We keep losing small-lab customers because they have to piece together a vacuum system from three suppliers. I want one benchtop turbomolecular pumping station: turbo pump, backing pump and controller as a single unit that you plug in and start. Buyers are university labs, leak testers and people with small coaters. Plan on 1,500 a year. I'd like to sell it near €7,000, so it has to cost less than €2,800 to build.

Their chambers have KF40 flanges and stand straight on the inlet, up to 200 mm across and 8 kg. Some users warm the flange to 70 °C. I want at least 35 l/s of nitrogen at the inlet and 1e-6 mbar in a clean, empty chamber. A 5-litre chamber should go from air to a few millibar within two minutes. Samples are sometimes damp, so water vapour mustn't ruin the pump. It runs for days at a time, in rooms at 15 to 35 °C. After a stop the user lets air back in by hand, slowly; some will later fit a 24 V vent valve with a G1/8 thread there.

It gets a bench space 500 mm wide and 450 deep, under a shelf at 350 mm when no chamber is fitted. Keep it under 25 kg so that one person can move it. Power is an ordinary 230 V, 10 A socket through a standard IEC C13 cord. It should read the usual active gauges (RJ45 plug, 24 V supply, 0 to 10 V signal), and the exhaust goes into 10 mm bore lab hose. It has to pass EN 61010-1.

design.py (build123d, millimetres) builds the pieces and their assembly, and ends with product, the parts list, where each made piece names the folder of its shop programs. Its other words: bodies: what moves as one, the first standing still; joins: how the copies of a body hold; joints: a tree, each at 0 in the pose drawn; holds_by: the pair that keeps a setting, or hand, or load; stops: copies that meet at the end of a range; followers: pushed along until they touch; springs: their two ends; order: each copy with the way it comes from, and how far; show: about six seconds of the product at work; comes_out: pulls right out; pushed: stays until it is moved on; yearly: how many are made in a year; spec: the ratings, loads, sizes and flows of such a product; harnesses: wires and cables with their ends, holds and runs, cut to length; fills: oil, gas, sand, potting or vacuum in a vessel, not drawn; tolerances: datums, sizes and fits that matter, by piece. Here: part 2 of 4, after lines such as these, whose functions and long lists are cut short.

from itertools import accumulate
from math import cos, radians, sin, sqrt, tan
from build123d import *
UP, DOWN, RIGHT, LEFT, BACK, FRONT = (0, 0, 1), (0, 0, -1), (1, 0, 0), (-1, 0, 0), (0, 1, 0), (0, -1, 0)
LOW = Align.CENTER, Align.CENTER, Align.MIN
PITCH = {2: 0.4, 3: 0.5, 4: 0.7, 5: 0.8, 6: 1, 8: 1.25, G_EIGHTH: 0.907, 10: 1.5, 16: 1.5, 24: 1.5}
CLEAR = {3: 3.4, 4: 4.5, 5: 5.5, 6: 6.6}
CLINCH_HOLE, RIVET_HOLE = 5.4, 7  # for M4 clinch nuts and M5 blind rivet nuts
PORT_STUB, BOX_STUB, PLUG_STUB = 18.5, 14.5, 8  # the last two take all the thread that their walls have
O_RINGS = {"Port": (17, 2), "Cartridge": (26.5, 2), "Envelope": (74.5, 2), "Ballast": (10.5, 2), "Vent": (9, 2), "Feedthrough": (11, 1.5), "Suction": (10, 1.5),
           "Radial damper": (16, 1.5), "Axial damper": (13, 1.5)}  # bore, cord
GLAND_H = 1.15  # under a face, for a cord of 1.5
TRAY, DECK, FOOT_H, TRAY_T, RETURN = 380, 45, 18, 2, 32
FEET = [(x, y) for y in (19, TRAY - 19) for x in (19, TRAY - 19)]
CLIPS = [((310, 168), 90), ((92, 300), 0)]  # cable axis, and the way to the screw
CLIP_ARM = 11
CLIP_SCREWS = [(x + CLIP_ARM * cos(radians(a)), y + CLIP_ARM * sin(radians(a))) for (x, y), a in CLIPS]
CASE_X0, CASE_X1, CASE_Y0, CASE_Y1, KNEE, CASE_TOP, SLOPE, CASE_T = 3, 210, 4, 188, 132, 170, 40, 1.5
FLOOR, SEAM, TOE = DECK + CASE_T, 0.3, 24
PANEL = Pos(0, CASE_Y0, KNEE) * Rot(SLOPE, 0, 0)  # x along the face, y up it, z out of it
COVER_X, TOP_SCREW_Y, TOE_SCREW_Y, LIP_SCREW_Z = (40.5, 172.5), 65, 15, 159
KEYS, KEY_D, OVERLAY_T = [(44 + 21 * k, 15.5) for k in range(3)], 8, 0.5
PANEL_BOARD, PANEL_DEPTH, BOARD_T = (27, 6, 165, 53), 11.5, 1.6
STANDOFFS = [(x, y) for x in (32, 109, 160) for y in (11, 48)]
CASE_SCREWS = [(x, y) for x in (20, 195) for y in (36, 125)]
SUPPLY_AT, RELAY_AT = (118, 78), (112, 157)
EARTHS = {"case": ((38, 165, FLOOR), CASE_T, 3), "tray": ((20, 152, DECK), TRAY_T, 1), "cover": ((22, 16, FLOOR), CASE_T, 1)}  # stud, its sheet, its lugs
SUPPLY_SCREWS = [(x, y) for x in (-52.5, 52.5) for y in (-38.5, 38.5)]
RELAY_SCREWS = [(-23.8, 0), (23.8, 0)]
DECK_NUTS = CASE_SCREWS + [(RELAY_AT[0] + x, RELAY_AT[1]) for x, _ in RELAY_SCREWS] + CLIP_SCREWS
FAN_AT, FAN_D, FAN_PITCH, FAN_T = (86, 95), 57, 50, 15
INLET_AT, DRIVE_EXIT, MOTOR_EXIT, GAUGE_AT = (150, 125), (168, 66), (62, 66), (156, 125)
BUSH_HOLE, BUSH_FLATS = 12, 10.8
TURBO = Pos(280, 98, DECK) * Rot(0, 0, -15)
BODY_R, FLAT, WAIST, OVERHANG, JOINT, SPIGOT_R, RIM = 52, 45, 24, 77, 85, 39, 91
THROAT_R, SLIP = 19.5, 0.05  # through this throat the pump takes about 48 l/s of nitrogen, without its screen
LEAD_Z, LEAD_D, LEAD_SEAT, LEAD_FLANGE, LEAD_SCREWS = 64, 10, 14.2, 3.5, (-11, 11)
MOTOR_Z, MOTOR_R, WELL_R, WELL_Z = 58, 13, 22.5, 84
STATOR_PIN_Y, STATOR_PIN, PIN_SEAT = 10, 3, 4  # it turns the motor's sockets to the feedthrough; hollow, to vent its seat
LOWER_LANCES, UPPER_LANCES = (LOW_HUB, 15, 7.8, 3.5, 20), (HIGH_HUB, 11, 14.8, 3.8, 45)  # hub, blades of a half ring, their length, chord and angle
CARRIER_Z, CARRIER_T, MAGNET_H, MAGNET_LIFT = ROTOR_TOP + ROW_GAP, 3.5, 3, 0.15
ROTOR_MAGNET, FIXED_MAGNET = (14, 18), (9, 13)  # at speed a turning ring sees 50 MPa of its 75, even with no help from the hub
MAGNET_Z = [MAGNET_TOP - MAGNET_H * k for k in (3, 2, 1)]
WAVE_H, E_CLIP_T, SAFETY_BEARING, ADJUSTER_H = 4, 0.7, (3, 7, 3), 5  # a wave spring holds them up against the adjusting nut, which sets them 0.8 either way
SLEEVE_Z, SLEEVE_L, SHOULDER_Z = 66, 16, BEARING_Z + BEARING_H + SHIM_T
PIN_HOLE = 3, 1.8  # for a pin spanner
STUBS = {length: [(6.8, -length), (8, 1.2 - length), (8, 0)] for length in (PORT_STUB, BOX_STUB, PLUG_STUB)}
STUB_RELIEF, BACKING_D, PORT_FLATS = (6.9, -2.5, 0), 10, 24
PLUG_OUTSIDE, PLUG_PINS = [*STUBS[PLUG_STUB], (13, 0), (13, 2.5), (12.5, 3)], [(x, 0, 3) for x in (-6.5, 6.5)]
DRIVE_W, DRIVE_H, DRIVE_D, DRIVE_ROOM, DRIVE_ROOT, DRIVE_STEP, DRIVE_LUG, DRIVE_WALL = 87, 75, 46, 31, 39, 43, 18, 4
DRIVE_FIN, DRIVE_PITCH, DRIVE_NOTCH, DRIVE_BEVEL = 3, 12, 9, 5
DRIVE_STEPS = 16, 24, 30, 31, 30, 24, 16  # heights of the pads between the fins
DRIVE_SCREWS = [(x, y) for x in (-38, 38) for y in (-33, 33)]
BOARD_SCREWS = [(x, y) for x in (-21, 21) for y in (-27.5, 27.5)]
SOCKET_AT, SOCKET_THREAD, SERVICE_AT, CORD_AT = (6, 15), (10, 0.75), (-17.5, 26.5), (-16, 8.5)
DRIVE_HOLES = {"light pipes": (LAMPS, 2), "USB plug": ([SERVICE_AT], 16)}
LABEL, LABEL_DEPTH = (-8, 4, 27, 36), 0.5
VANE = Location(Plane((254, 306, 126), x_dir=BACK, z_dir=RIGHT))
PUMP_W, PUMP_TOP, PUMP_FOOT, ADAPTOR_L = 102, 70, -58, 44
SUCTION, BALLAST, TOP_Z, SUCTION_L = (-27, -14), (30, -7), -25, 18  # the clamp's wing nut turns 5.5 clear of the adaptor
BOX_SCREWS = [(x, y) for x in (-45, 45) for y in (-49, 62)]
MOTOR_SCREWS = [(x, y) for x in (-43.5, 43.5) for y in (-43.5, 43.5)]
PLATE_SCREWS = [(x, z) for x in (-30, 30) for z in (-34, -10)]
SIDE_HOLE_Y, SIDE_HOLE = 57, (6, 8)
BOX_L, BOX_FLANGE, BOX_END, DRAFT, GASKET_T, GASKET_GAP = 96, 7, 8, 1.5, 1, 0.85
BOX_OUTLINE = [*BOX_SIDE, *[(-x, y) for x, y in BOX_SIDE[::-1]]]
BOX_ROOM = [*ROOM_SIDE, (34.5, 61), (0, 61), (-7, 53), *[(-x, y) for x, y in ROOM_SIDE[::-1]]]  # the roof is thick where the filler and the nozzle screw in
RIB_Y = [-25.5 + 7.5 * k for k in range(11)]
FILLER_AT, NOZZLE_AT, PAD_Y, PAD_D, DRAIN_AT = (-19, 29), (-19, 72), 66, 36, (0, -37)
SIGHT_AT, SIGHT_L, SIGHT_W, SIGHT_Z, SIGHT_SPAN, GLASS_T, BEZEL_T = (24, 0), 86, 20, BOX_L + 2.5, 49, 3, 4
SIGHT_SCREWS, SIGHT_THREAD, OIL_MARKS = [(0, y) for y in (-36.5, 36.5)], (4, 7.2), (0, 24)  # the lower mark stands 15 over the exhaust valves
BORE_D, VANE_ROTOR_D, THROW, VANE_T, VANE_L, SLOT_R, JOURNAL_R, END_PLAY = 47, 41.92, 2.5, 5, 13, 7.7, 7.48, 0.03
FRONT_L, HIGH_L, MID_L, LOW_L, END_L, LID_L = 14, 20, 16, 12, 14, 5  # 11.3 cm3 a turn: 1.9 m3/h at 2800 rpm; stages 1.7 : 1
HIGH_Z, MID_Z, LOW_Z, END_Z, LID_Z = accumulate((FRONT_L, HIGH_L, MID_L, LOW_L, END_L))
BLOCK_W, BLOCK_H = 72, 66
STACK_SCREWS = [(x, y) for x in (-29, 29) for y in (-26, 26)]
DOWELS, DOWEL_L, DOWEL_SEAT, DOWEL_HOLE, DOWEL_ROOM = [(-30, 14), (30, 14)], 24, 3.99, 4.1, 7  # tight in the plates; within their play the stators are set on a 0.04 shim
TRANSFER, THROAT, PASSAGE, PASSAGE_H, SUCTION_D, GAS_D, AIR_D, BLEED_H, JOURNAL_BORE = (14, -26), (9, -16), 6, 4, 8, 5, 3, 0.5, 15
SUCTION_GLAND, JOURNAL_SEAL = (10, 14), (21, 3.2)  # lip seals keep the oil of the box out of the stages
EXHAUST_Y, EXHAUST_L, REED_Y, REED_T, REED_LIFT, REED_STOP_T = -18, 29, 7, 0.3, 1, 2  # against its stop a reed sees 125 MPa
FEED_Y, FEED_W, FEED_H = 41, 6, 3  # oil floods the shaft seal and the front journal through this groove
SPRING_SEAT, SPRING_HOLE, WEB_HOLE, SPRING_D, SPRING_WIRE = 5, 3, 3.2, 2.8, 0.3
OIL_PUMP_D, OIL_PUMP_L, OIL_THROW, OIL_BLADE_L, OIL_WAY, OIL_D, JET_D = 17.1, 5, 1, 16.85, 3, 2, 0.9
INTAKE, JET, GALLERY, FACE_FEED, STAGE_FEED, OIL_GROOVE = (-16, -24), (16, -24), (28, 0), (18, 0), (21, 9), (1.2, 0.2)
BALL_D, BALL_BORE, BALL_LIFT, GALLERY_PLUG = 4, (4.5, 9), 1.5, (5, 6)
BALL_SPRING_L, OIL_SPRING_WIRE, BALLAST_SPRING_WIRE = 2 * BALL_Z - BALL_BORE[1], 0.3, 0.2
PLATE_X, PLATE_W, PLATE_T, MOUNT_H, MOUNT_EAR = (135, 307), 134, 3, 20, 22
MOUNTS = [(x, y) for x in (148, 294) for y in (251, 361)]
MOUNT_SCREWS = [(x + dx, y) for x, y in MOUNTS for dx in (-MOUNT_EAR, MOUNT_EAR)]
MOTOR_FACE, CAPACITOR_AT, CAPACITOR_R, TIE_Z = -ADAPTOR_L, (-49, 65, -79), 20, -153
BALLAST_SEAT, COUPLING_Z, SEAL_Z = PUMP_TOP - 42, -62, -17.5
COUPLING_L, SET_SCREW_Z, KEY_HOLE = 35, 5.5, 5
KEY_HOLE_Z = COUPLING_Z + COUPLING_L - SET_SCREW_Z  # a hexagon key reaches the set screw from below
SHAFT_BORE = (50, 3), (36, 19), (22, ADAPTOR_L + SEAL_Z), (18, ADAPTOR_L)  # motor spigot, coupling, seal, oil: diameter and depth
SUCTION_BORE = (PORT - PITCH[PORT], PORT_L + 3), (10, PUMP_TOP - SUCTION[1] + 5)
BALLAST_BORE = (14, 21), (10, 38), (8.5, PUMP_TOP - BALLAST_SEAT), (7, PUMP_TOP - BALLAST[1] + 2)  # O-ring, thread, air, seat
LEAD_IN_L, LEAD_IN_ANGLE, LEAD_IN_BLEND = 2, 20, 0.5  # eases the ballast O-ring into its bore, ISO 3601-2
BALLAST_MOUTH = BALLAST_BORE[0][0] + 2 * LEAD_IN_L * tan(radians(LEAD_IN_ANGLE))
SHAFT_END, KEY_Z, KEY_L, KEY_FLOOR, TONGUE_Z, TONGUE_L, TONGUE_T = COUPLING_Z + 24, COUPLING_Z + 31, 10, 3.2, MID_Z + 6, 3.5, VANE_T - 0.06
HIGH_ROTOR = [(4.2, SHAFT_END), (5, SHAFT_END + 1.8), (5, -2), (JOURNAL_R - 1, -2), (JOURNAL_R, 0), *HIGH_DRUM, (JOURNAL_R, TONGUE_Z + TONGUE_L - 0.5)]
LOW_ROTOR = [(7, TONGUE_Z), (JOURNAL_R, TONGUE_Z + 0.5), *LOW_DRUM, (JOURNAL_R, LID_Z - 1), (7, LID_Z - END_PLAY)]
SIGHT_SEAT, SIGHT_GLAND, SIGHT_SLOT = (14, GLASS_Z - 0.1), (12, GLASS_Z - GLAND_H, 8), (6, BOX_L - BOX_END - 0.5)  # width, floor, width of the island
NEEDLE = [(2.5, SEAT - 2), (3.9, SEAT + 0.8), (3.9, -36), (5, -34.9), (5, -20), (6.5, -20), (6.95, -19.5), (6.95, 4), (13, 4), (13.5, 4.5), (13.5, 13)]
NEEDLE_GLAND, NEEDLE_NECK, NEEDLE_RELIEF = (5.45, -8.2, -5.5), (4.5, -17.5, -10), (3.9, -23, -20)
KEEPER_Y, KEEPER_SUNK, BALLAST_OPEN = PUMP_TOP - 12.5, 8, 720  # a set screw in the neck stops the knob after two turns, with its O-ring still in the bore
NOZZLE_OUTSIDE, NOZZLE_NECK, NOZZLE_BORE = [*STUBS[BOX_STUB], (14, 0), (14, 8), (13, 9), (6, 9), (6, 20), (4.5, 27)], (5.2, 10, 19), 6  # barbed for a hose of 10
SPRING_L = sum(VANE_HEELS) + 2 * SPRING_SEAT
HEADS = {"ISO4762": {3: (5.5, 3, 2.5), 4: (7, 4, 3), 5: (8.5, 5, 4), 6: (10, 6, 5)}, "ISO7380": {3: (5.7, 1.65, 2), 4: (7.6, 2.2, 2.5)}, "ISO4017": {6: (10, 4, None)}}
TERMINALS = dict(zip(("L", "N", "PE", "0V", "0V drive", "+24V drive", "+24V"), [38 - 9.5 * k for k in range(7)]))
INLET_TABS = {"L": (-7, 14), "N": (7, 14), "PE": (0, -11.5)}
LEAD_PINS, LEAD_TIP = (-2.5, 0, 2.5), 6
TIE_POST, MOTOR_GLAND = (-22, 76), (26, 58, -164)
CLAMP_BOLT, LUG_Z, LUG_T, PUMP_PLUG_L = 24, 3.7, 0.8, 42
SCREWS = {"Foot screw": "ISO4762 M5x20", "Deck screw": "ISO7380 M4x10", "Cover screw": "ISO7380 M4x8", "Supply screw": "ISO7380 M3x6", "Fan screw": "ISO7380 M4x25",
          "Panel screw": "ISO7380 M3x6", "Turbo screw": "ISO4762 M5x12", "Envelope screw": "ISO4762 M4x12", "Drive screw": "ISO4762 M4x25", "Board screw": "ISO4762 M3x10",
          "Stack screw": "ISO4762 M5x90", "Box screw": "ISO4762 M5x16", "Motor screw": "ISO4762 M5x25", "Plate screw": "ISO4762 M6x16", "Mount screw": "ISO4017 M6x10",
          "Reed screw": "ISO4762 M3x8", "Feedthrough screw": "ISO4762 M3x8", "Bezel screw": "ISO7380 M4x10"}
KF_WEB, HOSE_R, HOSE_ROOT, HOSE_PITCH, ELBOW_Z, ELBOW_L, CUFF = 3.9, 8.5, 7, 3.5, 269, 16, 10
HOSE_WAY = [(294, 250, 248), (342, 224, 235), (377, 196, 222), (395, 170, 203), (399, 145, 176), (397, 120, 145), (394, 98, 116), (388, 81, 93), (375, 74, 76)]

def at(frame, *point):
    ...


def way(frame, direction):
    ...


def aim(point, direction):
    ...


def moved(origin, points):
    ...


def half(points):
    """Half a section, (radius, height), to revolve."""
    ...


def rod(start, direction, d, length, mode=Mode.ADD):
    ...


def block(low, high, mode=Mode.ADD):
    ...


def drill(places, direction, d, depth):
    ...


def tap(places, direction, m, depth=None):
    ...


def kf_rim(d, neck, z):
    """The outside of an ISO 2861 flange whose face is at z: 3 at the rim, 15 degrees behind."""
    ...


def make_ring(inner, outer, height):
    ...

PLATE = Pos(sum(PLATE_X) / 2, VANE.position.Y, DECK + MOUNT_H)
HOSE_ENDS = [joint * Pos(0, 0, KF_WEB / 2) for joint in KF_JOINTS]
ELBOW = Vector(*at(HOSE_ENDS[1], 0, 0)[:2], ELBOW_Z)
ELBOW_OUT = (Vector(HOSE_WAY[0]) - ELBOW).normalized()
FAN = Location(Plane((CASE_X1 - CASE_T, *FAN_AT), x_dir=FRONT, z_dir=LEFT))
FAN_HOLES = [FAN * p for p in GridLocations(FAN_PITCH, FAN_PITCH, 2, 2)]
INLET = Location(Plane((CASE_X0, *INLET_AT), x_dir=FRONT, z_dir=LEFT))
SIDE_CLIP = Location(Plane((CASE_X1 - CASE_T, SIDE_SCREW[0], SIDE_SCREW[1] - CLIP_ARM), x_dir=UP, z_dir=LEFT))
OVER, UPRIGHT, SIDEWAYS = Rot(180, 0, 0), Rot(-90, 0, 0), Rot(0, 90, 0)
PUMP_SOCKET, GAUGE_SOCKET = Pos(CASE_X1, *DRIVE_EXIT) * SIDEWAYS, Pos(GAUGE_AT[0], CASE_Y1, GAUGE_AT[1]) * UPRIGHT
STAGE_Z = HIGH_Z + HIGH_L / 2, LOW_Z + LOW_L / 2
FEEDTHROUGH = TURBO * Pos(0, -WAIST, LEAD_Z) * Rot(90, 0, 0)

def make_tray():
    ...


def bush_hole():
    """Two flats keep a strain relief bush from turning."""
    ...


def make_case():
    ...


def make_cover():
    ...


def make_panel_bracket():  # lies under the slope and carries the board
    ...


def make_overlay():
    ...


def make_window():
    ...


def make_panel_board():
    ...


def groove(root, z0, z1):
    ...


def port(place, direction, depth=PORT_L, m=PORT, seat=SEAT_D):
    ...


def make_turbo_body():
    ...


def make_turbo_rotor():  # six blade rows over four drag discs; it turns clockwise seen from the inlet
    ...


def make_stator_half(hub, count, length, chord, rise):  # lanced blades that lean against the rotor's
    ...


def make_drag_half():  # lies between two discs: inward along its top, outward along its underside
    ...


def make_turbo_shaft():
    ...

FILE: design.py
def make_blank_plug():
    with BuildPart() as plug:
        revolve(half([(0, -PLUG_STUB), *PLUG_OUTSIDE, (0, 3)]), Axis.Z)
        groove(*STUB_RELIEF)
        drill(PLUG_PINS, DOWN, *PIN_HOLE)
    return plug.part


def drive_outline(inset):
    """The cross that the four screw notches leave."""
    with BuildSketch() as cross:
        Rectangle(DRIVE_W - 2 * inset, DRIVE_H - 2 * DRIVE_NOTCH - 2 * inset)
        Rectangle(DRIVE_W - 2 * DRIVE_PITCH - 2 * inset, DRIVE_H - 2 * inset)
    return cross.sketch


def make_drive_housing():
    side, top = DRIVE_W / 2, DRIVE_H / 2
    with BuildPart() as housing:
        with BuildSketch():
            RectangleRounded(DRIVE_W, DRIVE_H, 3)
        extrude(amount=DRIVE_D)
        with BuildSketch(Plane.YZ):
            with Locations((-top, DRIVE_D), (top, DRIVE_D)):
                RegularPolygon(DRIVE_BEVEL, 4)
        extrude(amount=side, both=True, mode=Mode.SUBTRACT)
        with BuildSketch(Plane.XY.offset(DRIVE_LUG)):
            with GridLocations(DRIVE_W, DRIVE_H, 2, 2):
                RectangleRounded(2 * DRIVE_PITCH, 2 * DRIVE_NOTCH, 5.5)
        extrude(amount=DRIVE_D, mode=Mode.SUBTRACT)
        for k, step in enumerate(DRIVE_STEPS):
            x0, x1 = -side + DRIVE_FIN + k * DRIVE_PITCH, -side + (k + 1) * DRIVE_PITCH
            block((x0, -top, DRIVE_STEP), (x1, top, DRIVE_D), Mode.SUBTRACT)
            with BuildSketch(Plane.XY.offset(DRIVE_ROOT)):
                with Locations(((x0 + x1) / 2, step)):
                    RectangleRounded(x1 - x0, DRIVE_H, 3.2)
            extrude(amount=DRIVE_D, mode=Mode.SUBTRACT)
        with BuildSketch() as room:
            add(drive_outline(DRIVE_WALL))
            fillet([v for v in room.vertices() if abs(v.X) > side - 5 or abs(v.Y) > top - 5], 5.2)
        extrude(amount=DRIVE_ROOM, mode=Mode.SUBTRACT)
        with BuildSketch(Plane.YZ.offset(side)):
            with Locations(((LABEL[0] + LABEL[2]) / 2, (LABEL[1] + LABEL[3]) / 2)):
                RectangleRounded(LABEL[2] - LABEL[0], LABEL[3] - LABEL[1], 3.2)
        extrude(amount=-LABEL_DEPTH, mode=Mode.SUBTRACT)
        for places, d in (*DRIVE_HOLES.values(), ([SOCKET_AT], SOCKET_THREAD[0])):
            drill([(side, *p) for p in places], LEFT, d, DRIVE_WALL + 2)
        with BuildSketch(Plane.YZ.offset(side)):
            with Locations(CORD_AT):
                add(bush_hole())
        extrude(amount=-DRIVE_WALL - 2, mode=Mode.SUBTRACT)
        drill([(*p, 0) for p in DRIVE_SCREWS], UP, CLEAR[4], DRIVE_LUG)
        tap([(*p, DRIVE_ROOM) for p in BOARD_SCREWS], UP, 3)
    return housing.part


def make_drive_board():
    with BuildPart() as board:
        with BuildSketch() as outline:
            add(drive_outline(DRIVE_WALL + 2))
            fillet(outline.vertices(), 2)
        extrude(amount=BOARD_T)
        with Locations(*BOARD_SCREWS):
            Hole(1.6)
    return board.part


# ---- Vane pump ----

def make_adaptor():
    with BuildPart() as adaptor:
        block((-PUMP_W / 2, PUMP_FOOT, -ADAPTOR_L), (PUMP_W / 2, PUMP_TOP, 0))
        fillet(adaptor.edges().filter_by(Axis.Z), 4)
        for d, depth in SHAFT_BORE:
            drill([(0, 0, -ADAPTOR_L)], UP, d, depth)
        port((SUCTION[0], PUMP_TOP, TOP_Z), FRONT)
        for d, depth in SUCTION_BORE:
            drill([(SUCTION[0], PUMP_TOP, TOP_Z)], FRONT, d, depth)
        drill([(*SUCTION, 0)], DOWN, SUCTION_D, -TOP_Z)
        add(Pos(*SUCTION, -GLAND_H) * make_ring(*SUCTION_GLAND, GLAND_H), mode=Mode.SUBTRACT)
        channel((0, -FEED_Y), (0, FEED_Y), FEED_W, -FEED_H, 0)
        drill([(0, PUMP_FOOT, KEY_HOLE_Z)], BACK, KEY_HOLE, 1 - PUMP_FOOT - SHAFT_BORE[1][0] / 2)
        for d, depth in BALLAST_BORE:
            drill([(BALLAST[0], PUMP_TOP, TOP_Z)], FRONT, d, depth)
        with Locations(aim((BALLAST[0], PUMP_TOP, TOP_Z), FRONT)):
            Cone(BALLAST_MOUTH / 2, BALLAST_BORE[0][0] / 2, LEAD_IN_L, align=LOW, mode=Mode.SUBTRACT)
        fillet(adaptor.edges(Select.LAST).filter_by(GeomType.CIRCLE), LEAD_IN_BLEND)
        drill([(PUMP_W / 2, BALLAST_SEAT + AIR_D, TOP_Z)], LEFT, AIR_D, PUMP_W / 2 - BALLAST[0])  # air comes in here
        drill([(*BALLAST, 0)], DOWN, AIR_D, -TOP_Z)
        drill([(*BALLAST, 0)], DOWN, *BALL_BORE)
        drill([(PUMP_W / 2, KEEPER_Y, TOP_Z)], LEFT, CLEAR[4], KEEPER_SUNK - 1)
        drill([(PUMP_W / 2, KEEPER_Y, TOP_Z)], LEFT, 4, PUMP_W / 2 - BALLAST[0])
        tap([(-PUMP_W / 2, SIDE_HOLE_Y, TOP_Z)], RIGHT, *SIDE_HOLE)
        tap([(*p, 0) for p in STACK_SCREWS + BOX_SCREWS], DOWN, 5)
        drill([(*p, 0) for p in DOWELS], DOWN, DOWEL_HOLE, DOWEL_ROOM)
        tap([(*p, -ADAPTOR_L) for p in MOTOR_SCREWS], UP, 5)
        tap([(x, PUMP_FOOT, z) for x, z in PLATE_SCREWS], BACK, 6)
    return adaptor.part


def pump_block(length, dowel=DOWEL_HOLE):
    """The blank of every stator and plate: four screws and two dowels pass through it."""
    with BuildPart() as blank:
        with BuildSketch():
            RectangleRounded(BLOCK_W, BLOCK_H, 6)
        extrude(amount=length)
        drill([(*p, 0) for p in STACK_SCREWS], UP, CLEAR[5], length)
        drill([(*p, 0) for p in DOWELS], UP, dowel, length)
    return blank.part


def channel(a, b, width, z0, z1):
    with BuildSketch(Plane.XY.offset(z0)) as slot:
        SlotCenterPoint((Vector(a) + Vector(b)) / 2, b, width)
    extrude(slot.sketch, z1 - z0, dir=UP, mode=Mode.SUBTRACT)


def valve_seat(length):
    drill([(BLOCK_W / 2, EXHAUST_Y, length / 2)], LEFT, GAS_D, EXHAUST_L)
    tap([(BLOCK_W / 2, REED_Y, length / 2)], LEFT, 3)


def bearing_plate(length):
    with BuildPart() as plate:
        add(pump_block(length, DOWEL_SEAT))
        Hole(JOURNAL_BORE / 2)
    return plate.part


def make_front_plate():
    with BuildPart() as plate:
        add(bearing_plate(FRONT_L))
        drill([(0, 0, FRONT_L)], DOWN, *JOURNAL_SEAL)
        drill([(*SUCTION, 0)], UP, SUCTION_D, FRONT_L)
        drill([(*BALLAST, 0)], UP, OIL_D, FRONT_L)
    return plate.part


def make_high_stator():  # its valve lets out what the smaller stage cannot take: air while roughing, oil at a start
    with BuildPart() as stator:
        add(pump_block(HIGH_L))
        drill([(0, THROW, 0)], UP, BORE_D, HIGH_L)
        channel(SUCTION, (-14, SUCTION[1]), SUCTION_D, 0, SUCTION_D)
        channel(THROAT, TRANSFER, PASSAGE, HIGH_L - PASSAGE, HIGH_L)
        drill([(*BALLAST, 0)], UP, AIR_D, HIGH_L)
        valve_seat(HIGH_L)
    return stator.part


def make_middle_plate():
    with BuildPart() as plate:
        add(bearing_plate(MID_L))
        channel(TRANSFER, (-TRANSFER[0], TRANSFER[1]), PASSAGE, 0, PASSAGE_H)
        drill([(-TRANSFER[0], TRANSFER[1], 0)], UP, GAS_D, MID_L)
        drill([(*BALLAST, 0)], UP, AIR_D, MID_L)
        drill([(*GALLERY, MID_L)], DOWN, OIL_D, MID_L / 2)  # oil goes on to both journals and to the ends of both drums
        tap([(BLOCK_W / 2, 0, MID_L / 2)], LEFT, *GALLERY_PLUG)
        drill([(BLOCK_W / 2, 0, MID_L / 2)], LEFT, 5 - PITCH[5], BLOCK_W / 2)
        drill([(*FACE_FEED, 0)], UP, OIL_D, MID_L)
    return plate.part


def make_low_stator():
    with BuildPart() as stator:
        add(pump_block(LOW_L))
        drill([(0, THROW, 0)], UP, BORE_D, LOW_L)
        channel((-THROAT[0], THROAT[1]), (-TRANSFER[0], TRANSFER[1]), PASSAGE, 0, PASSAGE_H)
        channel(BALLAST, (19, BALLAST[1]), 4, 0, BLEED_H)
        drill([(*GALLERY, 0)], UP, OIL_D, LOW_L)
        channel(GALLERY, STAGE_FEED, OIL_GROOVE[0], 0, OIL_GROOVE[1])  # meters the sealing oil
        valve_seat(LOW_L)
    return stator.part


def make_end_plate():  # holds the oil pump and its valve
    with BuildPart() as plate:
        add(bearing_plate(END_L))
        drill([(0, 0, 0)], UP, *JOURNAL_SEAL)
        drill([(0, OIL_THROW, END_L)], DOWN, OIL_PUMP_D, OIL_PUMP_L)
        for a, b in ((INTAKE, (INTAKE[0], 0)), ((INTAKE[0], 0), GALLERY), ((JET[0], 0), JET)):
            channel(a, b, OIL_WAY + 0.5, END_L - OIL_WAY, END_L)
        drill([(*GALLERY, 0)], UP, AIR_D, END_L)
        drill([(*GALLERY, 0)], UP, *BALL_BORE)
    return plate.part


def make_oil_pump_cover():
    with BuildPart() as cover:
        add(pump_block(LID_L))
        drill([(*INTAKE, 0)], UP, GAS_D, LID_L)
        drill([(*JET, 0)], UP, JET_D, LID_L)
    return cover.part


def slotted_rotor(outside, middle, length, end_slot):
    """Journalled on both sides of its drum, with two vane slots, a hole for their spring and a slot across the far end."""
    with BuildPart() as rotor:
        revolve(half([(0, outside[0][1]), *outside, (0, outside[-1][1])]), Axis.Z)
        with Locations((0, 0, middle)), GridLocations(0, 2 * SLOT_R + BORE_D, 1, 2):
            Box(VANE_T, BORE_D, length, mode=Mode.SUBTRACT)
        drill([(0, SLOT_R, middle)], FRONT, WEB_HOLE, 2 * SLOT_R)
        with Locations((0, 0, end_slot)):
            Box(VANE_T, BORE_D, length, align=LOW, mode=Mode.SUBTRACT)
    return rotor.part


def make_high_rotor():
    with BuildPart() as rotor:
        add(slotted_rotor(HIGH_ROTOR, STAGE_Z[0], HIGH_L, TONGUE_Z - 0.5))
        with BuildSketch(Plane.ZX.offset(KEY_FLOOR)):
            with Locations((KEY_Z, 0)):
                SlotOverall(KEY_L, 3)
        extrude(amount=3, mode=Mode.SUBTRACT)
    return rotor.part


def make_low_rotor():  # its tongue lies in the end slot of the high vacuum rotor; its own drives the oil pump
    with BuildPart() as rotor:
        add(slotted_rotor(LOW_ROTOR, STAGE_Z[1], LOW_L, LID_Z - OIL_PUMP_L))
        for x in (-TONGUE_T / 2 - JOURNAL_R, TONGUE_T / 2):
            block((x, -JOURNAL_R, TONGUE_Z), (x + JOURNAL_R, JOURNAL_R, TONGUE_Z + TONGUE_L), Mode.SUBTRACT)
    return rotor.part


def make_vane(length):
    with BuildPart() as vane:
        with BuildSketch(Plane.XY.offset(END_PLAY)):
            SlotOverall(2 * VANE_L, TONGUE_T, rotation=90)
            split(bisect_by=Plane.ZX)
        extrude(amount=length - 2 * END_PLAY)
        drill([(0, 0, length / 2)], BACK, SPRING_HOLE, SPRING_SEAT)
    return vane.part


def make_oil_blade():
    with BuildPart() as blade:
        with BuildSketch(Plane.XY.offset(END_PLAY)):
            SlotOverall(OIL_BLADE_L, TONGUE_T, rotation=90)
        extrude(amount=OIL_PUMP_L - 2 * END_PLAY)
    return blade.part


def make_ball_spring(wire):
    return make_ring(AIR_D, AIR_D + 2 * wire, BALL_SPRING_L)


def make_vane_spring():
    return make_ring(SPRING_D - 2 * SPRING_WIRE, SPRING_D, SPRING_L)


def make_reed(thickness):  # the reed lies flat on its port, under the oil; its stop has the same outline
    with BuildPart() as reed:
        with BuildSketch():
            SlotCenterPoint((0, (REED_Y + EXHAUST_Y) / 2), (0, EXHAUST_Y), 10)
        extrude(amount=thickness)
        drill([(0, REED_Y, 0)], UP, 3.2, thickness)
    return reed.part


def box_section(points, z=0):
    """A section of the oil box at z, drawn in by the draft."""
    with BuildSketch(Plane.XY.offset(z)) as section:
        Polygon(*points, align=None)
        if z:
            offset(amount=-z * tan(radians(DRAFT)), kind=Kind.INTERSECTION)
        fillet(section.vertices(), 3.5)
    return section.sketch


def pump_face():
    with BuildSketch() as face:
        with Locations((0, (PUMP_TOP + PUMP_FOOT + 2) / 2)):
            RectangleRounded(PUMP_W, PUMP_TOP - PUMP_FOOT - 2, 4)
    return face.sketch


def box_room():
    with BuildPart() as room:
        loft([box_section(BOX_ROOM, z) for z in (0, BOX_L - BOX_END)], ruled=True)
        fillet(room.edges().group_by(Axis.Z)[-1], 3)
    return room.part


def make_box_casting(stock=0):
    lean = tan(radians(DRAFT))
    with BuildPart() as casting:
        loft([box_section(BOX_OUTLINE, z) for z in (0, BOX_L)], ruled=True)
        fillet(casting.edges().group_by(Axis.Z)[-1], 3)
        extrude(pump_face(), BOX_FLANGE, taper=DRAFT)
        for side in (-1, 1):
            for y in RIB_Y:
                start = Vector(side * (BOX_OUTLINE[2][0] - 1.5 - 2 * lean), y, 2)
                add(Solid.make_cone(2.8, 2.2, BOX_L - 8, Plane(start, z_dir=(-side * lean, 0, 1))))
        with BuildSketch(Plane.XY.offset(BOX_L)):
            with Locations(SIGHT_AT):
                SlotOverall(SIGHT_L + 1, SIGHT_W + 1, rotation=90)
        extrude(amount=SIGHT_Z - BOX_L + stock, taper=10)
        add(box_room(), mode=Mode.SUBTRACT)
    return casting.part


def sight_slot(width, island=0):
    with BuildSketch() as slot:
        SlotCenterToCenter(SIGHT_SPAN, width, rotation=90)
        if island:
            SlotCenterToCenter(SIGHT_SPAN, island, rotation=90, mode=Mode.SUBTRACT)
    return slot.sketch


def make_sight_bezel():  # presses the glass onto its seal; the notches mark the least and the most oil
    with BuildPart() as bezel:
        with BuildSketch():
            SlotOverall(SIGHT_L, SIGHT_W, rotation=90)
            add(sight_slot(7), mode=Mode.SUBTRACT)
            with Locations(*[(0, y) for y in OIL_MARKS]):
                SlotOverall(10, 2, mode=Mode.SUBTRACT)
            with Locations(*SIGHT_SCREWS):
                Circle(CLEAR[4] / 2, mode=Mode.SUBTRACT)
        extrude(amount=BEZEL_T)
    return bezel.part


def make_oil_box():
    with BuildPart() as box:
        add(make_box_casting())
        drill([(*p, 0) for p in BOX_SCREWS], UP, CLEAR[5], BOX_FLANGE)
        for x, z in (FILLER_AT, NOZZLE_AT):
            drill([(x, PAD_Y, z)], BACK, PAD_D, 5)
            port((x, PAD_Y, z), FRONT, BOX_STUB + 2)
        port((*DRAIN_AT, BOX_L), DOWN, BOX_END)
        for width, floor, *island in (SIGHT_SEAT, SIGHT_GLAND, SIGHT_SLOT):
            extrude(Pos(*SIGHT_AT, floor) * sight_slot(width, *island), 12, mode=Mode.SUBTRACT)
        tap([(*p, SIGHT_Z) for p in moved(SIGHT_AT, SIGHT_SCREWS)], DOWN, *SIGHT_THREAD)
    return box.part


def make_gasket():
    with BuildPart() as gasket:
        with BuildSketch():
            add(pump_face())
            add(box_section(BOX_ROOM), mode=Mode.SUBTRACT)
            with Locations(*BOX_SCREWS):
                Circle(CLEAR[5] / 2, mode=Mode.SUBTRACT)
        extrude(amount=GASKET_T)
    return gasket.part


def make_ballast_knob():
    with BuildPart() as knob:
        revolve(half([(0, NEEDLE[0][1]), *NEEDLE, (0, NEEDLE[-1][1])]), Axis.Z)
        for cut in (NEEDLE_GLAND, NEEDLE_NECK, NEEDLE_RELIEF):
            groove(*cut)
    return knob.part


def make_filler_plug():
    with BuildPart() as plug:
        revolve(half([(0, 0), (4.8, 0), (5.2, -BOX_STUB), *STUBS[BOX_STUB], (16.5, 0), (16.5, 1), (16.2, 2.5), (15, 3), (0, 3)]), Axis.Z)
        with BuildSketch(Plane.XY.offset(3)):
            SlotOverall(28, 4)
        extrude(amount=8, taper=3)
        fillet(plug.edges(Select.LAST).filter_by(Plane.XY), 0.8)
    return plug.part


def make_exhaust_nozzle():
    with BuildPart() as nozzle:
        revolve(half([(NOZZLE_BORE / 2, -BOX_STUB), *NOZZLE_OUTSIDE, (NOZZLE_BORE / 2, NOZZLE_OUTSIDE[-1][1])]), Axis.Z)
        groove(*STUB_RELIEF)
        groove(*NOZZLE_NECK)
    return nozzle.part


def make_foot_plate():
    with BuildPart() as plate:
        with BuildSketch():
            RectangleRounded(PLATE_X[1] - PLATE_X[0], PLATE_W, 6)
            with Locations(*[at(PLATE.inverse(), *p)[:2] for p in MOUNTS + [at(VANE, x, 0, z) for x, z in [*PLATE_SCREWS, (0, KEY_HOLE_Z)]]]):
                Circle(CLEAR[6] / 2, mode=Mode.SUBTRACT)
        extrude(amount=PLATE_T)
    return plate.part


# ---- Bought parts ----

def make_screw(name):
    standard, size = SCREWS[name].split(" M")
    m, length = map(int, size.split("x"))
    d, height, key = HEADS[standard][m]
    if not key:
        return make_nut(m, d, height) + Pos(0, 0, -length) * make_pin(m, length + height)
    with BuildPart() as screw:
        Cylinder(d / 2, height, align=LOW)
        fillet(screw.edges().group_by(Axis.Z)[-1], height * (0.85 if standard == "ISO7380" else 0.1))
        rod((0, 0, 0), DOWN, m, length)
        with BuildSketch(Plane.XY.offset(height)):
            RegularPolygon(key / 2, 6, major_radius=False)
        extrude(amount=-0.6 * height, mode=Mode.SUBTRACT)
    return screw.part


def make_headless(m, length):
    with BuildPart() as screw:
        rod((0, 0, 0), DOWN, m, length)
        with BuildSketch():
            RegularPolygon(m / 4, 6, major_radius=False)
        extrude(amount=-m / 2, mode=Mode.SUBTRACT)
    return screw.part


def make_nut(m, flats, height):
    with BuildPart() as nut:
        with BuildSketch():
            RegularPolygon(flats / 2, 6, major_radius=False)
            Circle(m / 2, mode=Mode.SUBTRACT)
        extrude(amount=height)
    return nut.part


def make_round(points):
    with BuildPart() as piece:
        revolve(half(points), Axis.Z)
    return piece.part


def make_clinch_nut():
    return make_round([(2, -0.9), (CLINCH_HOLE / 2, -0.9), (CLINCH_HOLE / 2, 0), (3.95, 0), (3.95, 2), (2, 2)])


def make_rivet_nut():
    return make_round([(2.7, -1), (5, -1), (5, 0), (RIVET_HOLE / 2, 0), (RIVET_HOLE / 2, 12), (2.5, 12), (2.5, 6), (2.7, 6)])


def make_o_ring(bore, cord):
    with BuildPart() as ring:
        Torus((bore + cord) / 2, cord / 2)
    return ring.part


def make_pin(d, length):
    return make_round([(0, 0), (d / 2, 0), (d / 2, length), (0, length)])


def make_foot():
    with BuildPart() as foot:
        revolve(half([(2.65, -1), (5.2, -1), (5.2, 0), (15, 0), (14, -FOOT_H), (5.5, -FOOT_H), (5.5, -5), (2.65, -5)]), Axis.Z)
        fillet(foot.edges().group_by(Axis.Z)[0].sort_by(SortBy.RADIUS)[-1], 3)
    return foot.part


def make_mount():
    with BuildPart() as mount:
        with BuildSketch() as flange:
            Polygon((-40, 0), (0, -19), (40, 0), (0, 19), align=None)
            fillet(flange.vertices().filter_by(lambda v: abs(v.X) > 30), 7)
            fillet(flange.vertices().filter_by(lambda v: abs(v.X) < 1), 17)
        extrude(amount=3)
        revolve(half([(0, 3), (16, 3), (11, MOUNT_H), (0, MOUNT_H)]), Axis.Z)
        drill([(0, 0, MOUNT_H)], DOWN, 6, 10)
        drill([(x, 0, 0) for x in (-MOUNT_EAR, MOUNT_EAR)], UP, CLEAR[4], 3)
    return mount.part


def make_bushing(wall):
    with BuildPart() as bush:
        revolve(half([(3, 6), (6, 6), (7, 5), (7, 0), (5.9, 0), (5.9, -wall - 0.1), (6.4, -wall - 0.1), (5, -wall - 3), (3, -wall - 3)]), Axis.Z)
        with Locations((0, 0, -5)), GridLocations(BUSH_FLATS + 1.8, 0, 2, 1):
            Box(2, BUSH_HOLE, 10, mode=Mode.SUBTRACT)
    return bush.part


def make_service_plug():  # covers the drive's micro USB socket
    return make_round([(0, 1.8), (8, 1.6), (10.5, 1), (10.5, 0), (8.15, 0), (8.15, -3), (7.6, -DRIVE_WALL), (6, -DRIVE_WALL), (6, 0), (0, 0)])


def make_pump_socket():
    return make_round([(0, -4), (6, -4), (6, 4), (10, 4), (10, 0), (8, 0), (8, -12), (0, -12)])


def make_pump_plug():
    return make_round([(0, -4), (6, -4), (6, 5), (7.5, 5), (7.5, 16), (7, 16), (7, 30), (4.5, PUMP_PLUG_L), (0, PUMP_PLUG_L)])


def make_gauge_socket():
    with BuildPart() as socket:
        Box(18, 22.5, 1.5, align=LOW)
        block((-7.3, -9.6, -20), (7.3, 9.6, 0))
        with BuildSketch(Plane.XZ):
            Polygon((-8.1, -1.6), (-7.1, -8.5), (7.1, -8.5), (8.1, -1.6), align=None)
        extrude(amount=4, both=True)
        block((-5.95, -3.5, -14), (5.95, 3.4, 1.5), Mode.SUBTRACT)
        block((-2, -6.5, -14), (2, 0, 1.5), Mode.SUBTRACT)
    return socket.part


def make_light_pipe():
    return make_round([(0, 0.5), (1.3, 0.5), (1.3, 0), (0.96, 0), (0.96, -5), (0, -5)])


def make_socket():
    return make_round([(0, 3), (3, 3), (3, 7), (4, 7), (4, 3), (6.5, 3), (6.5, 0), (5, 0), (5, -7), (0, -7)])


def make_clip():
    with BuildPart() as clip:
        rod((0, -5, 4.2), BACK, 8.4, 10)
        block((0, -5, 0), (CLIP_ARM + 5, 5, 2.4))
        drill([(0, -5, 4.2)], BACK, 6, 10)
        drill([(CLIP_ARM, 0, 0)], UP, 4.4, 2.4)
    return clip.part


def make_supply():
    with BuildPart() as supply:
        Box(129, 97, 30, align=LOW)
        block((-64.5, -48.5, 17), (-47.5, 48.5, 30), Mode.SUBTRACT)
        for y in TERMINALS.values():
            block((-62, y - 3.5, 17), (-52, y + 3.5, 19))
        with Locations((8.5, 0, 30)), GridLocations(8, 44, 12, 2):
            Box(4, 38, 2, mode=Mode.SUBTRACT)
        drill([(*p, 0) for p in SUPPLY_SCREWS], UP, 3, 4)
    return supply.part


def make_relay():
    with BuildPart() as relay:
        Box(60, 45, 23, align=LOW)
        with Locations((0, 0, 3)), GridLocations(60, 0, 2, 1):
            Box(23, 10, 20, align=LOW, mode=Mode.SUBTRACT)
        with Locations((0, 0, 15)), GridLocations(60, 25.4, 2, 2):
            Box(24, 11, 8, align=LOW, mode=Mode.SUBTRACT)
        drill([(*p, 0) for p in RELAY_SCREWS], UP, CLEAR[4], 3)
    return relay.part


def make_inlet():
    with BuildPart() as inlet:
        with BuildSketch():
            RectangleRounded(31, 51.5, 2)
        extrude(amount=3)
        with BuildSketch():
            RectangleRounded(27.1, 47.1, 2.3)
        extrude(amount=-24)
        with BuildSketch(Plane.XZ):
            Polygon((-14.4, -1.6), (-13.3, -8.5), (13.3, -8.5), (14.4, -1.6), align=None)
        extrude(amount=4, both=True)
        block((-12.3, -21.8, -13.5), (12.3, -5.2, 3), Mode.SUBTRACT)
        with Locations((-7, -15.5, -14), (7, -15.5, -14), (0, -11.5, -14)):
            Box(2, 4, 15.5, align=LOW)
        block((-9, 8, 3), (9, 20, 6))
        block((-11.5, -3, 3), (11.5, 4, 4))  # fuse drawer
        with Locations(*[(*p, -28) for p in INLET_TABS.values()]):
            Box(0.8, 4.8, 8)
    return inlet.part


def make_fan_frame():
    with BuildPart() as frame:
        with BuildSketch():
            RectangleRounded(60, 60, 4)
            Circle(FAN_D / 2, mode=Mode.SUBTRACT)
            with GridLocations(FAN_PITCH, FAN_PITCH, 2, 2):
                Circle(2.15, mode=Mode.SUBTRACT)
        extrude(amount=FAN_T)
        Cylinder(13, 2, align=LOW)
        Cylinder(1.5, FAN_T - 3, align=LOW)
        with PolarLocations(20.5, 4, 45):
            Box(18, 3, 2, align=LOW)
    return frame.part


def make_fan_rotor():
    with BuildPart() as rotor:
        rod((0, 0, 2.1), UP, 26, FAN_T - 3)
        with Locations((0, 0, 8.5)), PolarLocations(19, 7):
            Box(16, 13, 1, rotation=(40, 0, 0))
        drill([(0, 0, 0)], UP, 3.1, FAN_T - 2.9)
    return rotor.part


def make_fan_guard():
    with BuildPart() as guard:
        with BuildSketch():
            for r in (29, 23, 17, 11, 5):
                Circle(r + 0.8)
                Circle(r - 0.8, mode=Mode.SUBTRACT)
            with PolarLocations(19, 4, 45):
                Rectangle(28, 1.6)
            with GridLocations(FAN_PITCH, FAN_PITCH, 2, 2):
                Circle(4)
                Circle(2.25, mode=Mode.SUBTRACT)
        extrude(amount=2)
    return guard.part


def make_key_body():
    with BuildPart() as body:
        Box(6, 6, 3.5, align=LOW)
        drill([(0, 0, 3.5)], DOWN, 3.6, 2)
    return body.part


def make_key_button():
    top = PANEL_DEPTH + 1.2
    return make_round([(0, 1.75), (1.75, 1.75), (1.75, top - 4), (KEY_D / 2, top - 4), (KEY_D / 2, top - 0.3), (2.5, top), (0, top)])


def make_motor_stator():
    with BuildPart() as stator:
        add(make_ring(15, 2 * MOTOR_R - 0.06, WELL_Z - MOTOR_Z))
        for d, depth in ((1, 4), (2, 1)):  # sockets for the feedthrough's pins, with their lead-ins
            drill([(x, -MOTOR_R, LEAD_Z - MOTOR_Z) for x in LEAD_PINS], BACK, d, depth)
        drill([(0, STATOR_PIN_Y, 0)], UP, STATOR_PIN + 0.1, PIN_SEAT + 0.5)
    return stator.part


def make_feedthrough():
    with BuildPart() as header:
        with BuildSketch():
            SlotOverall(30, 16)
        extrude(amount=LEAD_FLANGE)
        rod((0, 0, 0), DOWN, LEAD_D - 0.1, 8)
        drill([(x, 0, 0) for x in LEAD_SCREWS], UP, CLEAR[3], LEAD_FLANGE)
        for x in LEAD_PINS:
            rod((x, 0, LEAD_TIP), DOWN, 1, LEAD_TIP + WAIST - MOTOR_R + 3.5)
    return header.part


def make_e_clip():
    with BuildPart() as clip:
        add(make_ring(6, 12, E_CLIP_T))
        block((0, -2.6, 0), (6, 2.6, E_CLIP_T), Mode.SUBTRACT)
    return clip.part


def make_screen():
    with BuildPart() as screen:
        with BuildSketch():
            Circle(THROAT_R - 0.3)
            with Locations(*[p for p in HexLocations(2, 11, 11).local_locations if p.position.length < 16.7]):
                RegularPolygon(1.85, 6, major_radius=False, mode=Mode.SUBTRACT)
        extrude(amount=0.3)
        revolve(half([(THROAT_R - 0.4, 0), (THROAT_R - 0.1, 0), (THROAT_R + 0.15, 7), (THROAT_R - 0.15, 7)]), Axis.Z)
        with Locations((0, 0, 1)), PolarLocations(THROAT_R, 12):  # the rim is slit into fingers that spring against the throat; 35 N pull it out
            Box(2, 0.8, 7, align=LOW, mode=Mode.SUBTRACT)
    return screen.part


def make_motor():
    side = PUMP_W / 2 - 1
    with BuildPart() as motor:
        block((-side, PUMP_FOOT + 2, -57), (side, PUMP_TOP, MOTOR_FACE))
        fillet(motor.edges().filter_by(Axis.Z), 4)
        rod((0, 0, MOTOR_FACE), UP, 49.98, 2.5)
        rod((0, 0, -57), DOWN, 98, 115)
        with BuildSketch(Plane.XY.offset(-74)):
            with PolarLocations(51, 30):
                Rectangle(10, 2.5)
        extrude(amount=-98)
        block((-51, 31, -103), (-30, 41, -93))  # boss of the earth screw
        drill([(-51, 36, -98), (-side, 58, -50.5)], RIGHT, 5, 8)
        with BuildPart() as terminal_box:
            block((-27, 44, -150), (66, 85, -70))
            fillet(terminal_box.edges().filter_by(Axis.Y), 12)
            fillet(terminal_box.edges().group_by(Axis.Y)[-1], 4)
            block((37, 44, -150), (66, 52, -70), Mode.SUBTRACT)
            lid_screws = [(x, 85, z) for x in (-15, 55) for z in (-140, -80)]
            drill(lid_screws, FRONT, 10, 3)
            for x, y, z in lid_screws:
                rod((x, y - 3, z), BACK, 7, 2.5)
                block((x - 2.5, y - 1.5, z - 0.5), (x + 2.5, y, z + 0.5), Mode.SUBTRACT)
        with BuildSketch(Plane.XY.offset(CAPACITOR_AT[2])):  # ear for the capacitor's stud
            with Locations((CAPACITOR_AT[0] + 8, CAPACITOR_AT[1])):
                RectangleRounded(52, 34, 12)
            with Locations(CAPACITOR_AT[:2]):
                Circle(4.25, mode=Mode.SUBTRACT)
        extrude(amount=3)
        rod((*TIE_POST, -140), DOWN, 8, 18)
        rod(MOTOR_GLAND, UP, 15, 16)
        drill([(*p, MOTOR_FACE) for p in MOTOR_SCREWS], DOWN, CLEAR[5], 13)
        drill([(0, 0, MOTOR_FACE + 2.5)], DOWN, 38, 23)
        drill([(0, 0, MOTOR_FACE)], DOWN, 10.1, 130)
        drill([(0, 0, COUPLING_Z + SET_SCREW_Z)], FRONT, KEY_HOLE, -PUMP_FOOT)  # drain hole, through which a key reaches the set screw
    return motor.part


def make_motor_cowl():
    with BuildPart() as cowl:
        revolve(half([(54.5, -172), (56.5, -172), (56.5, -197), (52, -202), (0, -202), (0, -200), (51, -200), (54.5, -196)]), Axis.Z)  # open toward the fins
        with Locations((0, 0, -201)), PolarLocations(32, 18):
            Box(28, 4, 4, mode=Mode.SUBTRACT)
    return cowl.part


def make_motor_shaft():
    with BuildPart() as shaft:
        rod((0, 0, COUPLING_Z + 11), DOWN, 10, 143)
        block((-1.5, 3, COUPLING_Z + 1), (1.5, KEY_FLOOR + 3, COUPLING_Z + 10))
        with Locations((0, 0, -186)), PolarLocations(24, 7):
            Box(42, 2, 14)
    return shaft.part


def coupling_sectors(count, start, inner):
    with BuildSketch() as sectors:
        with PolarLocations(0, count, start):
            Polygon((1, -0.41), (30, -12.4), (30, 12.4), (1, 0.41), align=None)
        Circle(15, mode=Mode.INTERSECT)
        Circle(inner, mode=Mode.SUBTRACT)
    return sectors.sketch


def make_coupling_hub():
    with BuildPart() as hub:
        add(make_ring(10, 30, 11))
        extrude(Pos(0, 0, 11) * coupling_sectors(2, 45, 8), 11.5)
        block((-1.5, 0, 0), (1.5, 6.4, 11), Mode.SUBTRACT)
        drill([(0, 0, SET_SCREW_Z)], BACK, 4, 15)
    return hub.part


def make_coupling_spider():
    with BuildPart() as spider:
        extrude(coupling_sectors(4, 0, 6), 13)
        add(make_ring(10, 15.4, 13))
    return spider.part


def make_key():
    with BuildPart() as key:
        with BuildSketch(Plane.ZX):
            SlotOverall(KEY_L, 3)
        extrude(amount=3)
    return key.part


def make_lip_seal(shaft, seat, height):
    section = [(1.5, 0), (6.1, 0), (6.1, 7), (4.4, 7), (4.4, 2), (2.2, 2), (2.2, 6.6), (1.5, 6.6), (0, 5), (1.4, 2)]
    return make_round([(shaft / 2 + r * (seat - shaft) / 12, z * height / 7) for r, z in section])


def make_capacitor():
    r = CAPACITOR_R
    return make_round([(0, 11), (4, 11), (4, 0), (r - 1, 0), (r, -1), (r, -88), (r + 0.7, -89), (r + 0.7, -93), (r - 0.7, -95), (r - 0.7, -117), (r - 3, -119), (0, -119)])


def make_capacitor_tie():
    with BuildPart() as tie:
        for grow, mode in ((1.3, Mode.ADD), (0, Mode.SUBTRACT)):
            with BuildSketch():
                with Locations(CAPACITOR_AT[:2]):
                    Circle(CAPACITOR_R + grow)
                with Locations(TIE_POST):
                    Circle(4 + grow)
                make_hull()
            extrude(amount=-4.8, mode=mode)
        block((-36, 83.3, -6), (-28, 88, 1.2))
    return tie.part


def make_sight_glass():
    with BuildPart() as glass:
        extrude(sight_slot(SIGHT_SEAT[0] - 1), GLASS_T)
    return glass.part


def make_sight_seal():
    with BuildPart() as seal:
        with BuildSketch(Plane.XZ):
            with Locations((5, 0)):
                Circle(0.75)
        sweep(path=sight_slot(10).wire())
    return seal.part


def make_centring_ring():
    return make_round([(8, -4), (8.5, -4), (8.5, -1.95), (9, -1.95), (9, 1.95), (8.5, 1.95), (8.5, 4), (8, 4)])

def make_clamp_half(keep):
    with BuildPart() as clamp:
        revolve(half([(11, -7.5), (17, -7.5), (20, -5), (20, 5), (17, 7.5), (11, 7.5)]), Axis.Z)
        block((16, -9, -6), (CLAMP_BOLT + 6, 9, 6))
        rod((-20, 0, -6), UP, 9, 12)
        revolve(half([(10, -6.3), (17, -4.43), (17, 4.43), (10, 6.3)]), Axis.Z, mode=Mode.SUBTRACT)
        block((0, -1, -8), (40, 1, 8), Mode.SUBTRACT)
        split(bisect_by=Plane.ZX, keep=keep)
        rod((CLAMP_BOLT, -12, 0), BACK, *((5, 38) if keep == Keep.BOTTOM else (5.4, 38, Mode.SUBTRACT)))
    return clamp.part


def make_wing_nut():
    with BuildPart() as nut:
        with BuildSketch(Plane.ZX.offset(19)):
            RectangleRounded(9, 28, 3)
        extrude(amount=10, taper=4)
        rod((0, 9, 0), BACK, 11, 12)
        drill([(0, 9, 0)], BACK, 5, 19)
    return nut.part


def make_hose_flange():
    return make_round([(6, CUFF), (8, CUFF), (8, 8), (10, 7), *[(r, -z) for r, z in kf_rim(30, 10, 0)], (8.6, 0), (8.6, 2.5), (6, 2.5)])


def make_hose_elbow():
    with BuildPart() as elbow:
        with BuildLine():
            FilletPolyline(at(HOSE_ENDS[1], 0, 0, CUFF), ELBOW, ELBOW + ELBOW_OUT * ELBOW_L, radius=9)
        with BuildSketch(Plane(HOSE_ENDS[1]).offset(CUFF)):
            Circle(8)
            Circle(6, mode=Mode.SUBTRACT)
        sweep()
        add(HOSE_ENDS[1] * make_hose_flange())
    return elbow.part


def make_hose():
    path = Edge.make_spline([ELBOW + ELBOW_OUT * ELBOW_L, *map(Vector, HOSE_WAY), Vector(at(HOSE_ENDS[0], 0, 0, CUFF))], [ELBOW_OUT, Vector(way(HOSE_ENDS[0], DOWN))])
    count = 2 * round(path.length / HOSE_PITCH)
    planes = [Plane(path @ (k / count), x_dir=(path % (k / count)).cross(Vector(1, 2, 0)), z_dir=path % (k / count)) for k in range(count + 1)]
    skins = [[Wire.make_circle((HOSE_R if k % 2 else HOSE_ROOT) - ply, p) for k, p in enumerate(planes)] for ply in (0, 0.4)]
    walls = [f for rings in skins for f in Solid.make_loft(rings, True).faces() if f.geom_type != GeomType.PLANE]
    return Solid(Shell(walls + [Face(skins[0][k], [skins[1][k]]) for k in (0, -1)]))


if __name__ == "__main__":
    screw = {name: make_screw(name) for name in SCREWS}
    clinch, foot_nut, nut, foot, mount, clip = make_clinch_nut(), make_rivet_nut(), make_nut(4, 7, 3.2), make_foot(), make_mount(), make_clip()
    ring = {name: make_o_ring(*size) for name, size in O_RINGS.items()}
    flat_half, steep_half, drag_half, plug = make_stator_half(*LOWER_LANCES), make_stator_half(*UPPER_LANCES), make_drag_half(), make_blank_plug()
    high_vane, low_vane, hub, wing, lock_nut = make_vane(HIGH_L), make_vane(LOW_L), make_coupling_hub(), make_wing_nut(), make_nut(4, 7, 5)
    assembly = Compound(children=[
        make_tray(),  # Tray-1
        *[Pos(*p, FOOT_H) * foot_nut for p in FEET],  # Foot nut
        *[Pos(*p, FOOT_H) * foot for p in FEET],  # Foot
        *[Pos(*p, FOOT_H - 5) * OVER * screw["Foot screw"] for p in FEET],  # Foot screw
        *[Pos(*p, DECK - TRAY_T) * OVER * clinch for p in DECK_NUTS + MOUNT_SCREWS],  # Deck nut
        make_case(),  # Case-1
        *[Pos(*p, FLOOR) * screw["Deck screw"] for p in CASE_SCREWS],  # Deck screw
        Pos(*RELAY_AT, FLOOR) * make_relay(),  # Motor relay-1
        *[Pos(*p, FLOOR + 3) * screw["Deck screw"] for p in moved(RELAY_AT, RELAY_SCREWS)],  # Deck screw
        *[Pos(*p, DECK) * Rot(0, 0, a) * clip for p, a in CLIPS],  # Cable clip
        *[Pos(*p, DECK + 2.4) * screw["Deck screw"] for p in CLIP_SCREWS],  # Deck screw
        *[Pos(*p, DECK) * mount for p in MOUNTS],  # Rubber mount
        *[Pos(*p, DECK + 3) * screw["Deck screw"] for p in MOUNT_SCREWS],  # Deck screw
        SIDE_CLIP * clip,  # Cable clip-3
        SIDE_CLIP * Pos(CLIP_ARM, 0, -CASE_T) * OVER * screw["Deck screw"],  # Deck screw-17
        Pos(*SUPPLY_AT, FLOOR) * make_supply(),  # Power supply-1
        *[Pos(*p, DECK - TRAY_T - 0.5) * make_ring(3.2, 7, 0.5) for p in moved(SUPPLY_AT, SUPPLY_SCREWS)],  # Supply washer
        *[Pos(*p, DECK - TRAY_T - 0.5) * OVER * screw["Supply screw"] for p in moved(SUPPLY_AT, SUPPLY_SCREWS)],  # Supply screw
        INLET * make_inlet(),  # Mains inlet-1
        FAN * make_fan_frame(),  # Fan frame-1
        FAN * make_fan_rotor(),  # Fan rotor-1
        FAN * Pos(0, 0, -CASE_T - 2) * make_fan_guard(),  # Fan guard-1
        *[p * Pos(0, 0, -CASE_T - 2) * OVER * screw["Fan screw"] for p in FAN_HOLES],  # Fan screw
        *[p * Pos(0, 0, FAN_T) * lock_nut for p in FAN_HOLES],  # Lock nut
        SIDE_CLIP * Pos(CLIP_ARM, 0, 2.4) * lock_nut,  # Lock nut-5
        *[Pos(p) * Pos(0, 0, -sheet) * make_pin(4, 15) for p, sheet, _ in EARTHS.values()],  # Earth stud
        *[Pos(p) * make_ring(4.3, 8, 0.5) for p, *_ in EARTHS.values()],  # Toothed washer
        *[Pos(p) * Pos(0, 0, 0.5) * nut for p, *_ in EARTHS.values()],  # Nut
        *[Pos(p) * Pos(0, 0, LUG_Z + LUG_T * lugs) * lock_nut for p, _, lugs in EARTHS.values()],  # Lock nut
        Pos(MOTOR_EXIT[0], CASE_Y1, MOTOR_EXIT[1]) * Rot(0, 0, 90) * SIDEWAYS * make_bushing(CASE_T),  # Case bushing-1
        GAUGE_SOCKET * make_gauge_socket(),  # Gauge socket-1
        PUMP_SOCKET * make_pump_socket(),  # Pump socket-1
        PUMP_SOCKET * Pos(0, 0, -CASE_T) * OVER * make_nut(16, 19, 3),  # Socket nut-1
        PUMP_SOCKET * make_pump_plug(),  # Pump plug-1
        make_cover(),  # Cover-1
        make_panel_bracket(),  # Panel bracket-1
        *[Pos(x, TOE_SCREW_Y, FLOOR) * clinch for x in COVER_X],  # Cover nut
        *[aim((x, CASE_Y1 - 2 * CASE_T, LIP_SCREW_Z), FRONT) * clinch for x in COVER_X],  # Cover nut
        *[Pos(x, TOP_SCREW_Y, CASE_TOP - 2 * CASE_T) * OVER * clinch for x in COVER_X],  # Cover nut
        *[Pos(x, TOE_SCREW_Y, DECK - TRAY_T) * OVER * screw["Cover screw"] for x in COVER_X],  # Cover screw
        *[aim((x, CASE_Y1, LIP_SCREW_Z), BACK) * screw["Cover screw"] for x in COVER_X],  # Cover screw
        *[Pos(x, TOP_SCREW_Y, CASE_TOP) * screw["Cover screw"] for x in COVER_X],  # Cover screw
        PANEL * make_overlay(),  # Overlay-1
        PANEL * Pos(0, 0, -CASE_T) * make_window(),  # Display window-1
        *[PANEL * Pos(*p, -CASE_T) * OVER * make_ring(3, 4.2, PANEL_DEPTH - CASE_T) for p in STANDOFFS],  # Standoff
        PANEL * Pos(0, 0, -PANEL_DEPTH - BOARD_T) * make_panel_board(),  # Panel board-1
        *[PANEL * Pos(*p, -PANEL_DEPTH - BOARD_T) * OVER * screw["Panel screw"] for p in STANDOFFS],  # Panel screw
        *[PANEL * Pos(*p, -PANEL_DEPTH) * make_key_body() for p in KEYS],  # Key switch
        *[PANEL * Pos(*p, -PANEL_DEPTH) * make_key_button() for p in KEYS],  # Key button

        TURBO * make_turbo_body(),  # Turbo body-1
        TURBO * Pos(0, 0, MOTOR_Z) * make_motor_stator(),  # Turbo motor stator-1
        TURBO * Pos(0, STATOR_PIN_Y, MOTOR_Z - PIN_SEAT) * make_ring(1.8, STATOR_PIN, 2 * PIN_SEAT),  # Stator pin-1
        FEEDTHROUGH * make_feedthrough(),  # Feedthrough-1
        FEEDTHROUGH * Pos(0, 0, -GLAND_H / 2) * ring["Feedthrough"],  # Feedthrough O-ring-1
        *[FEEDTHROUGH * Pos(x, 0, LEAD_FLANGE) * screw["Feedthrough screw"] for x in LEAD_SCREWS],  # Feedthrough screw
        TURBO * make_turbo_shaft(),  # Turbo shaft-1
        TURBO * make_turbo_rotor(),  # Turbo rotor-1
        TURBO * Pos(0, 0, SLEEVE_Z) * make_ring(8, 14, SLEEVE_L),  # Turbo motor magnet-1
        *[TURBO * Pos(0, 0, z) * make_ring(*ROTOR_MAGNET, MAGNET_H) for z in MAGNET_Z],  # Rotor magnet
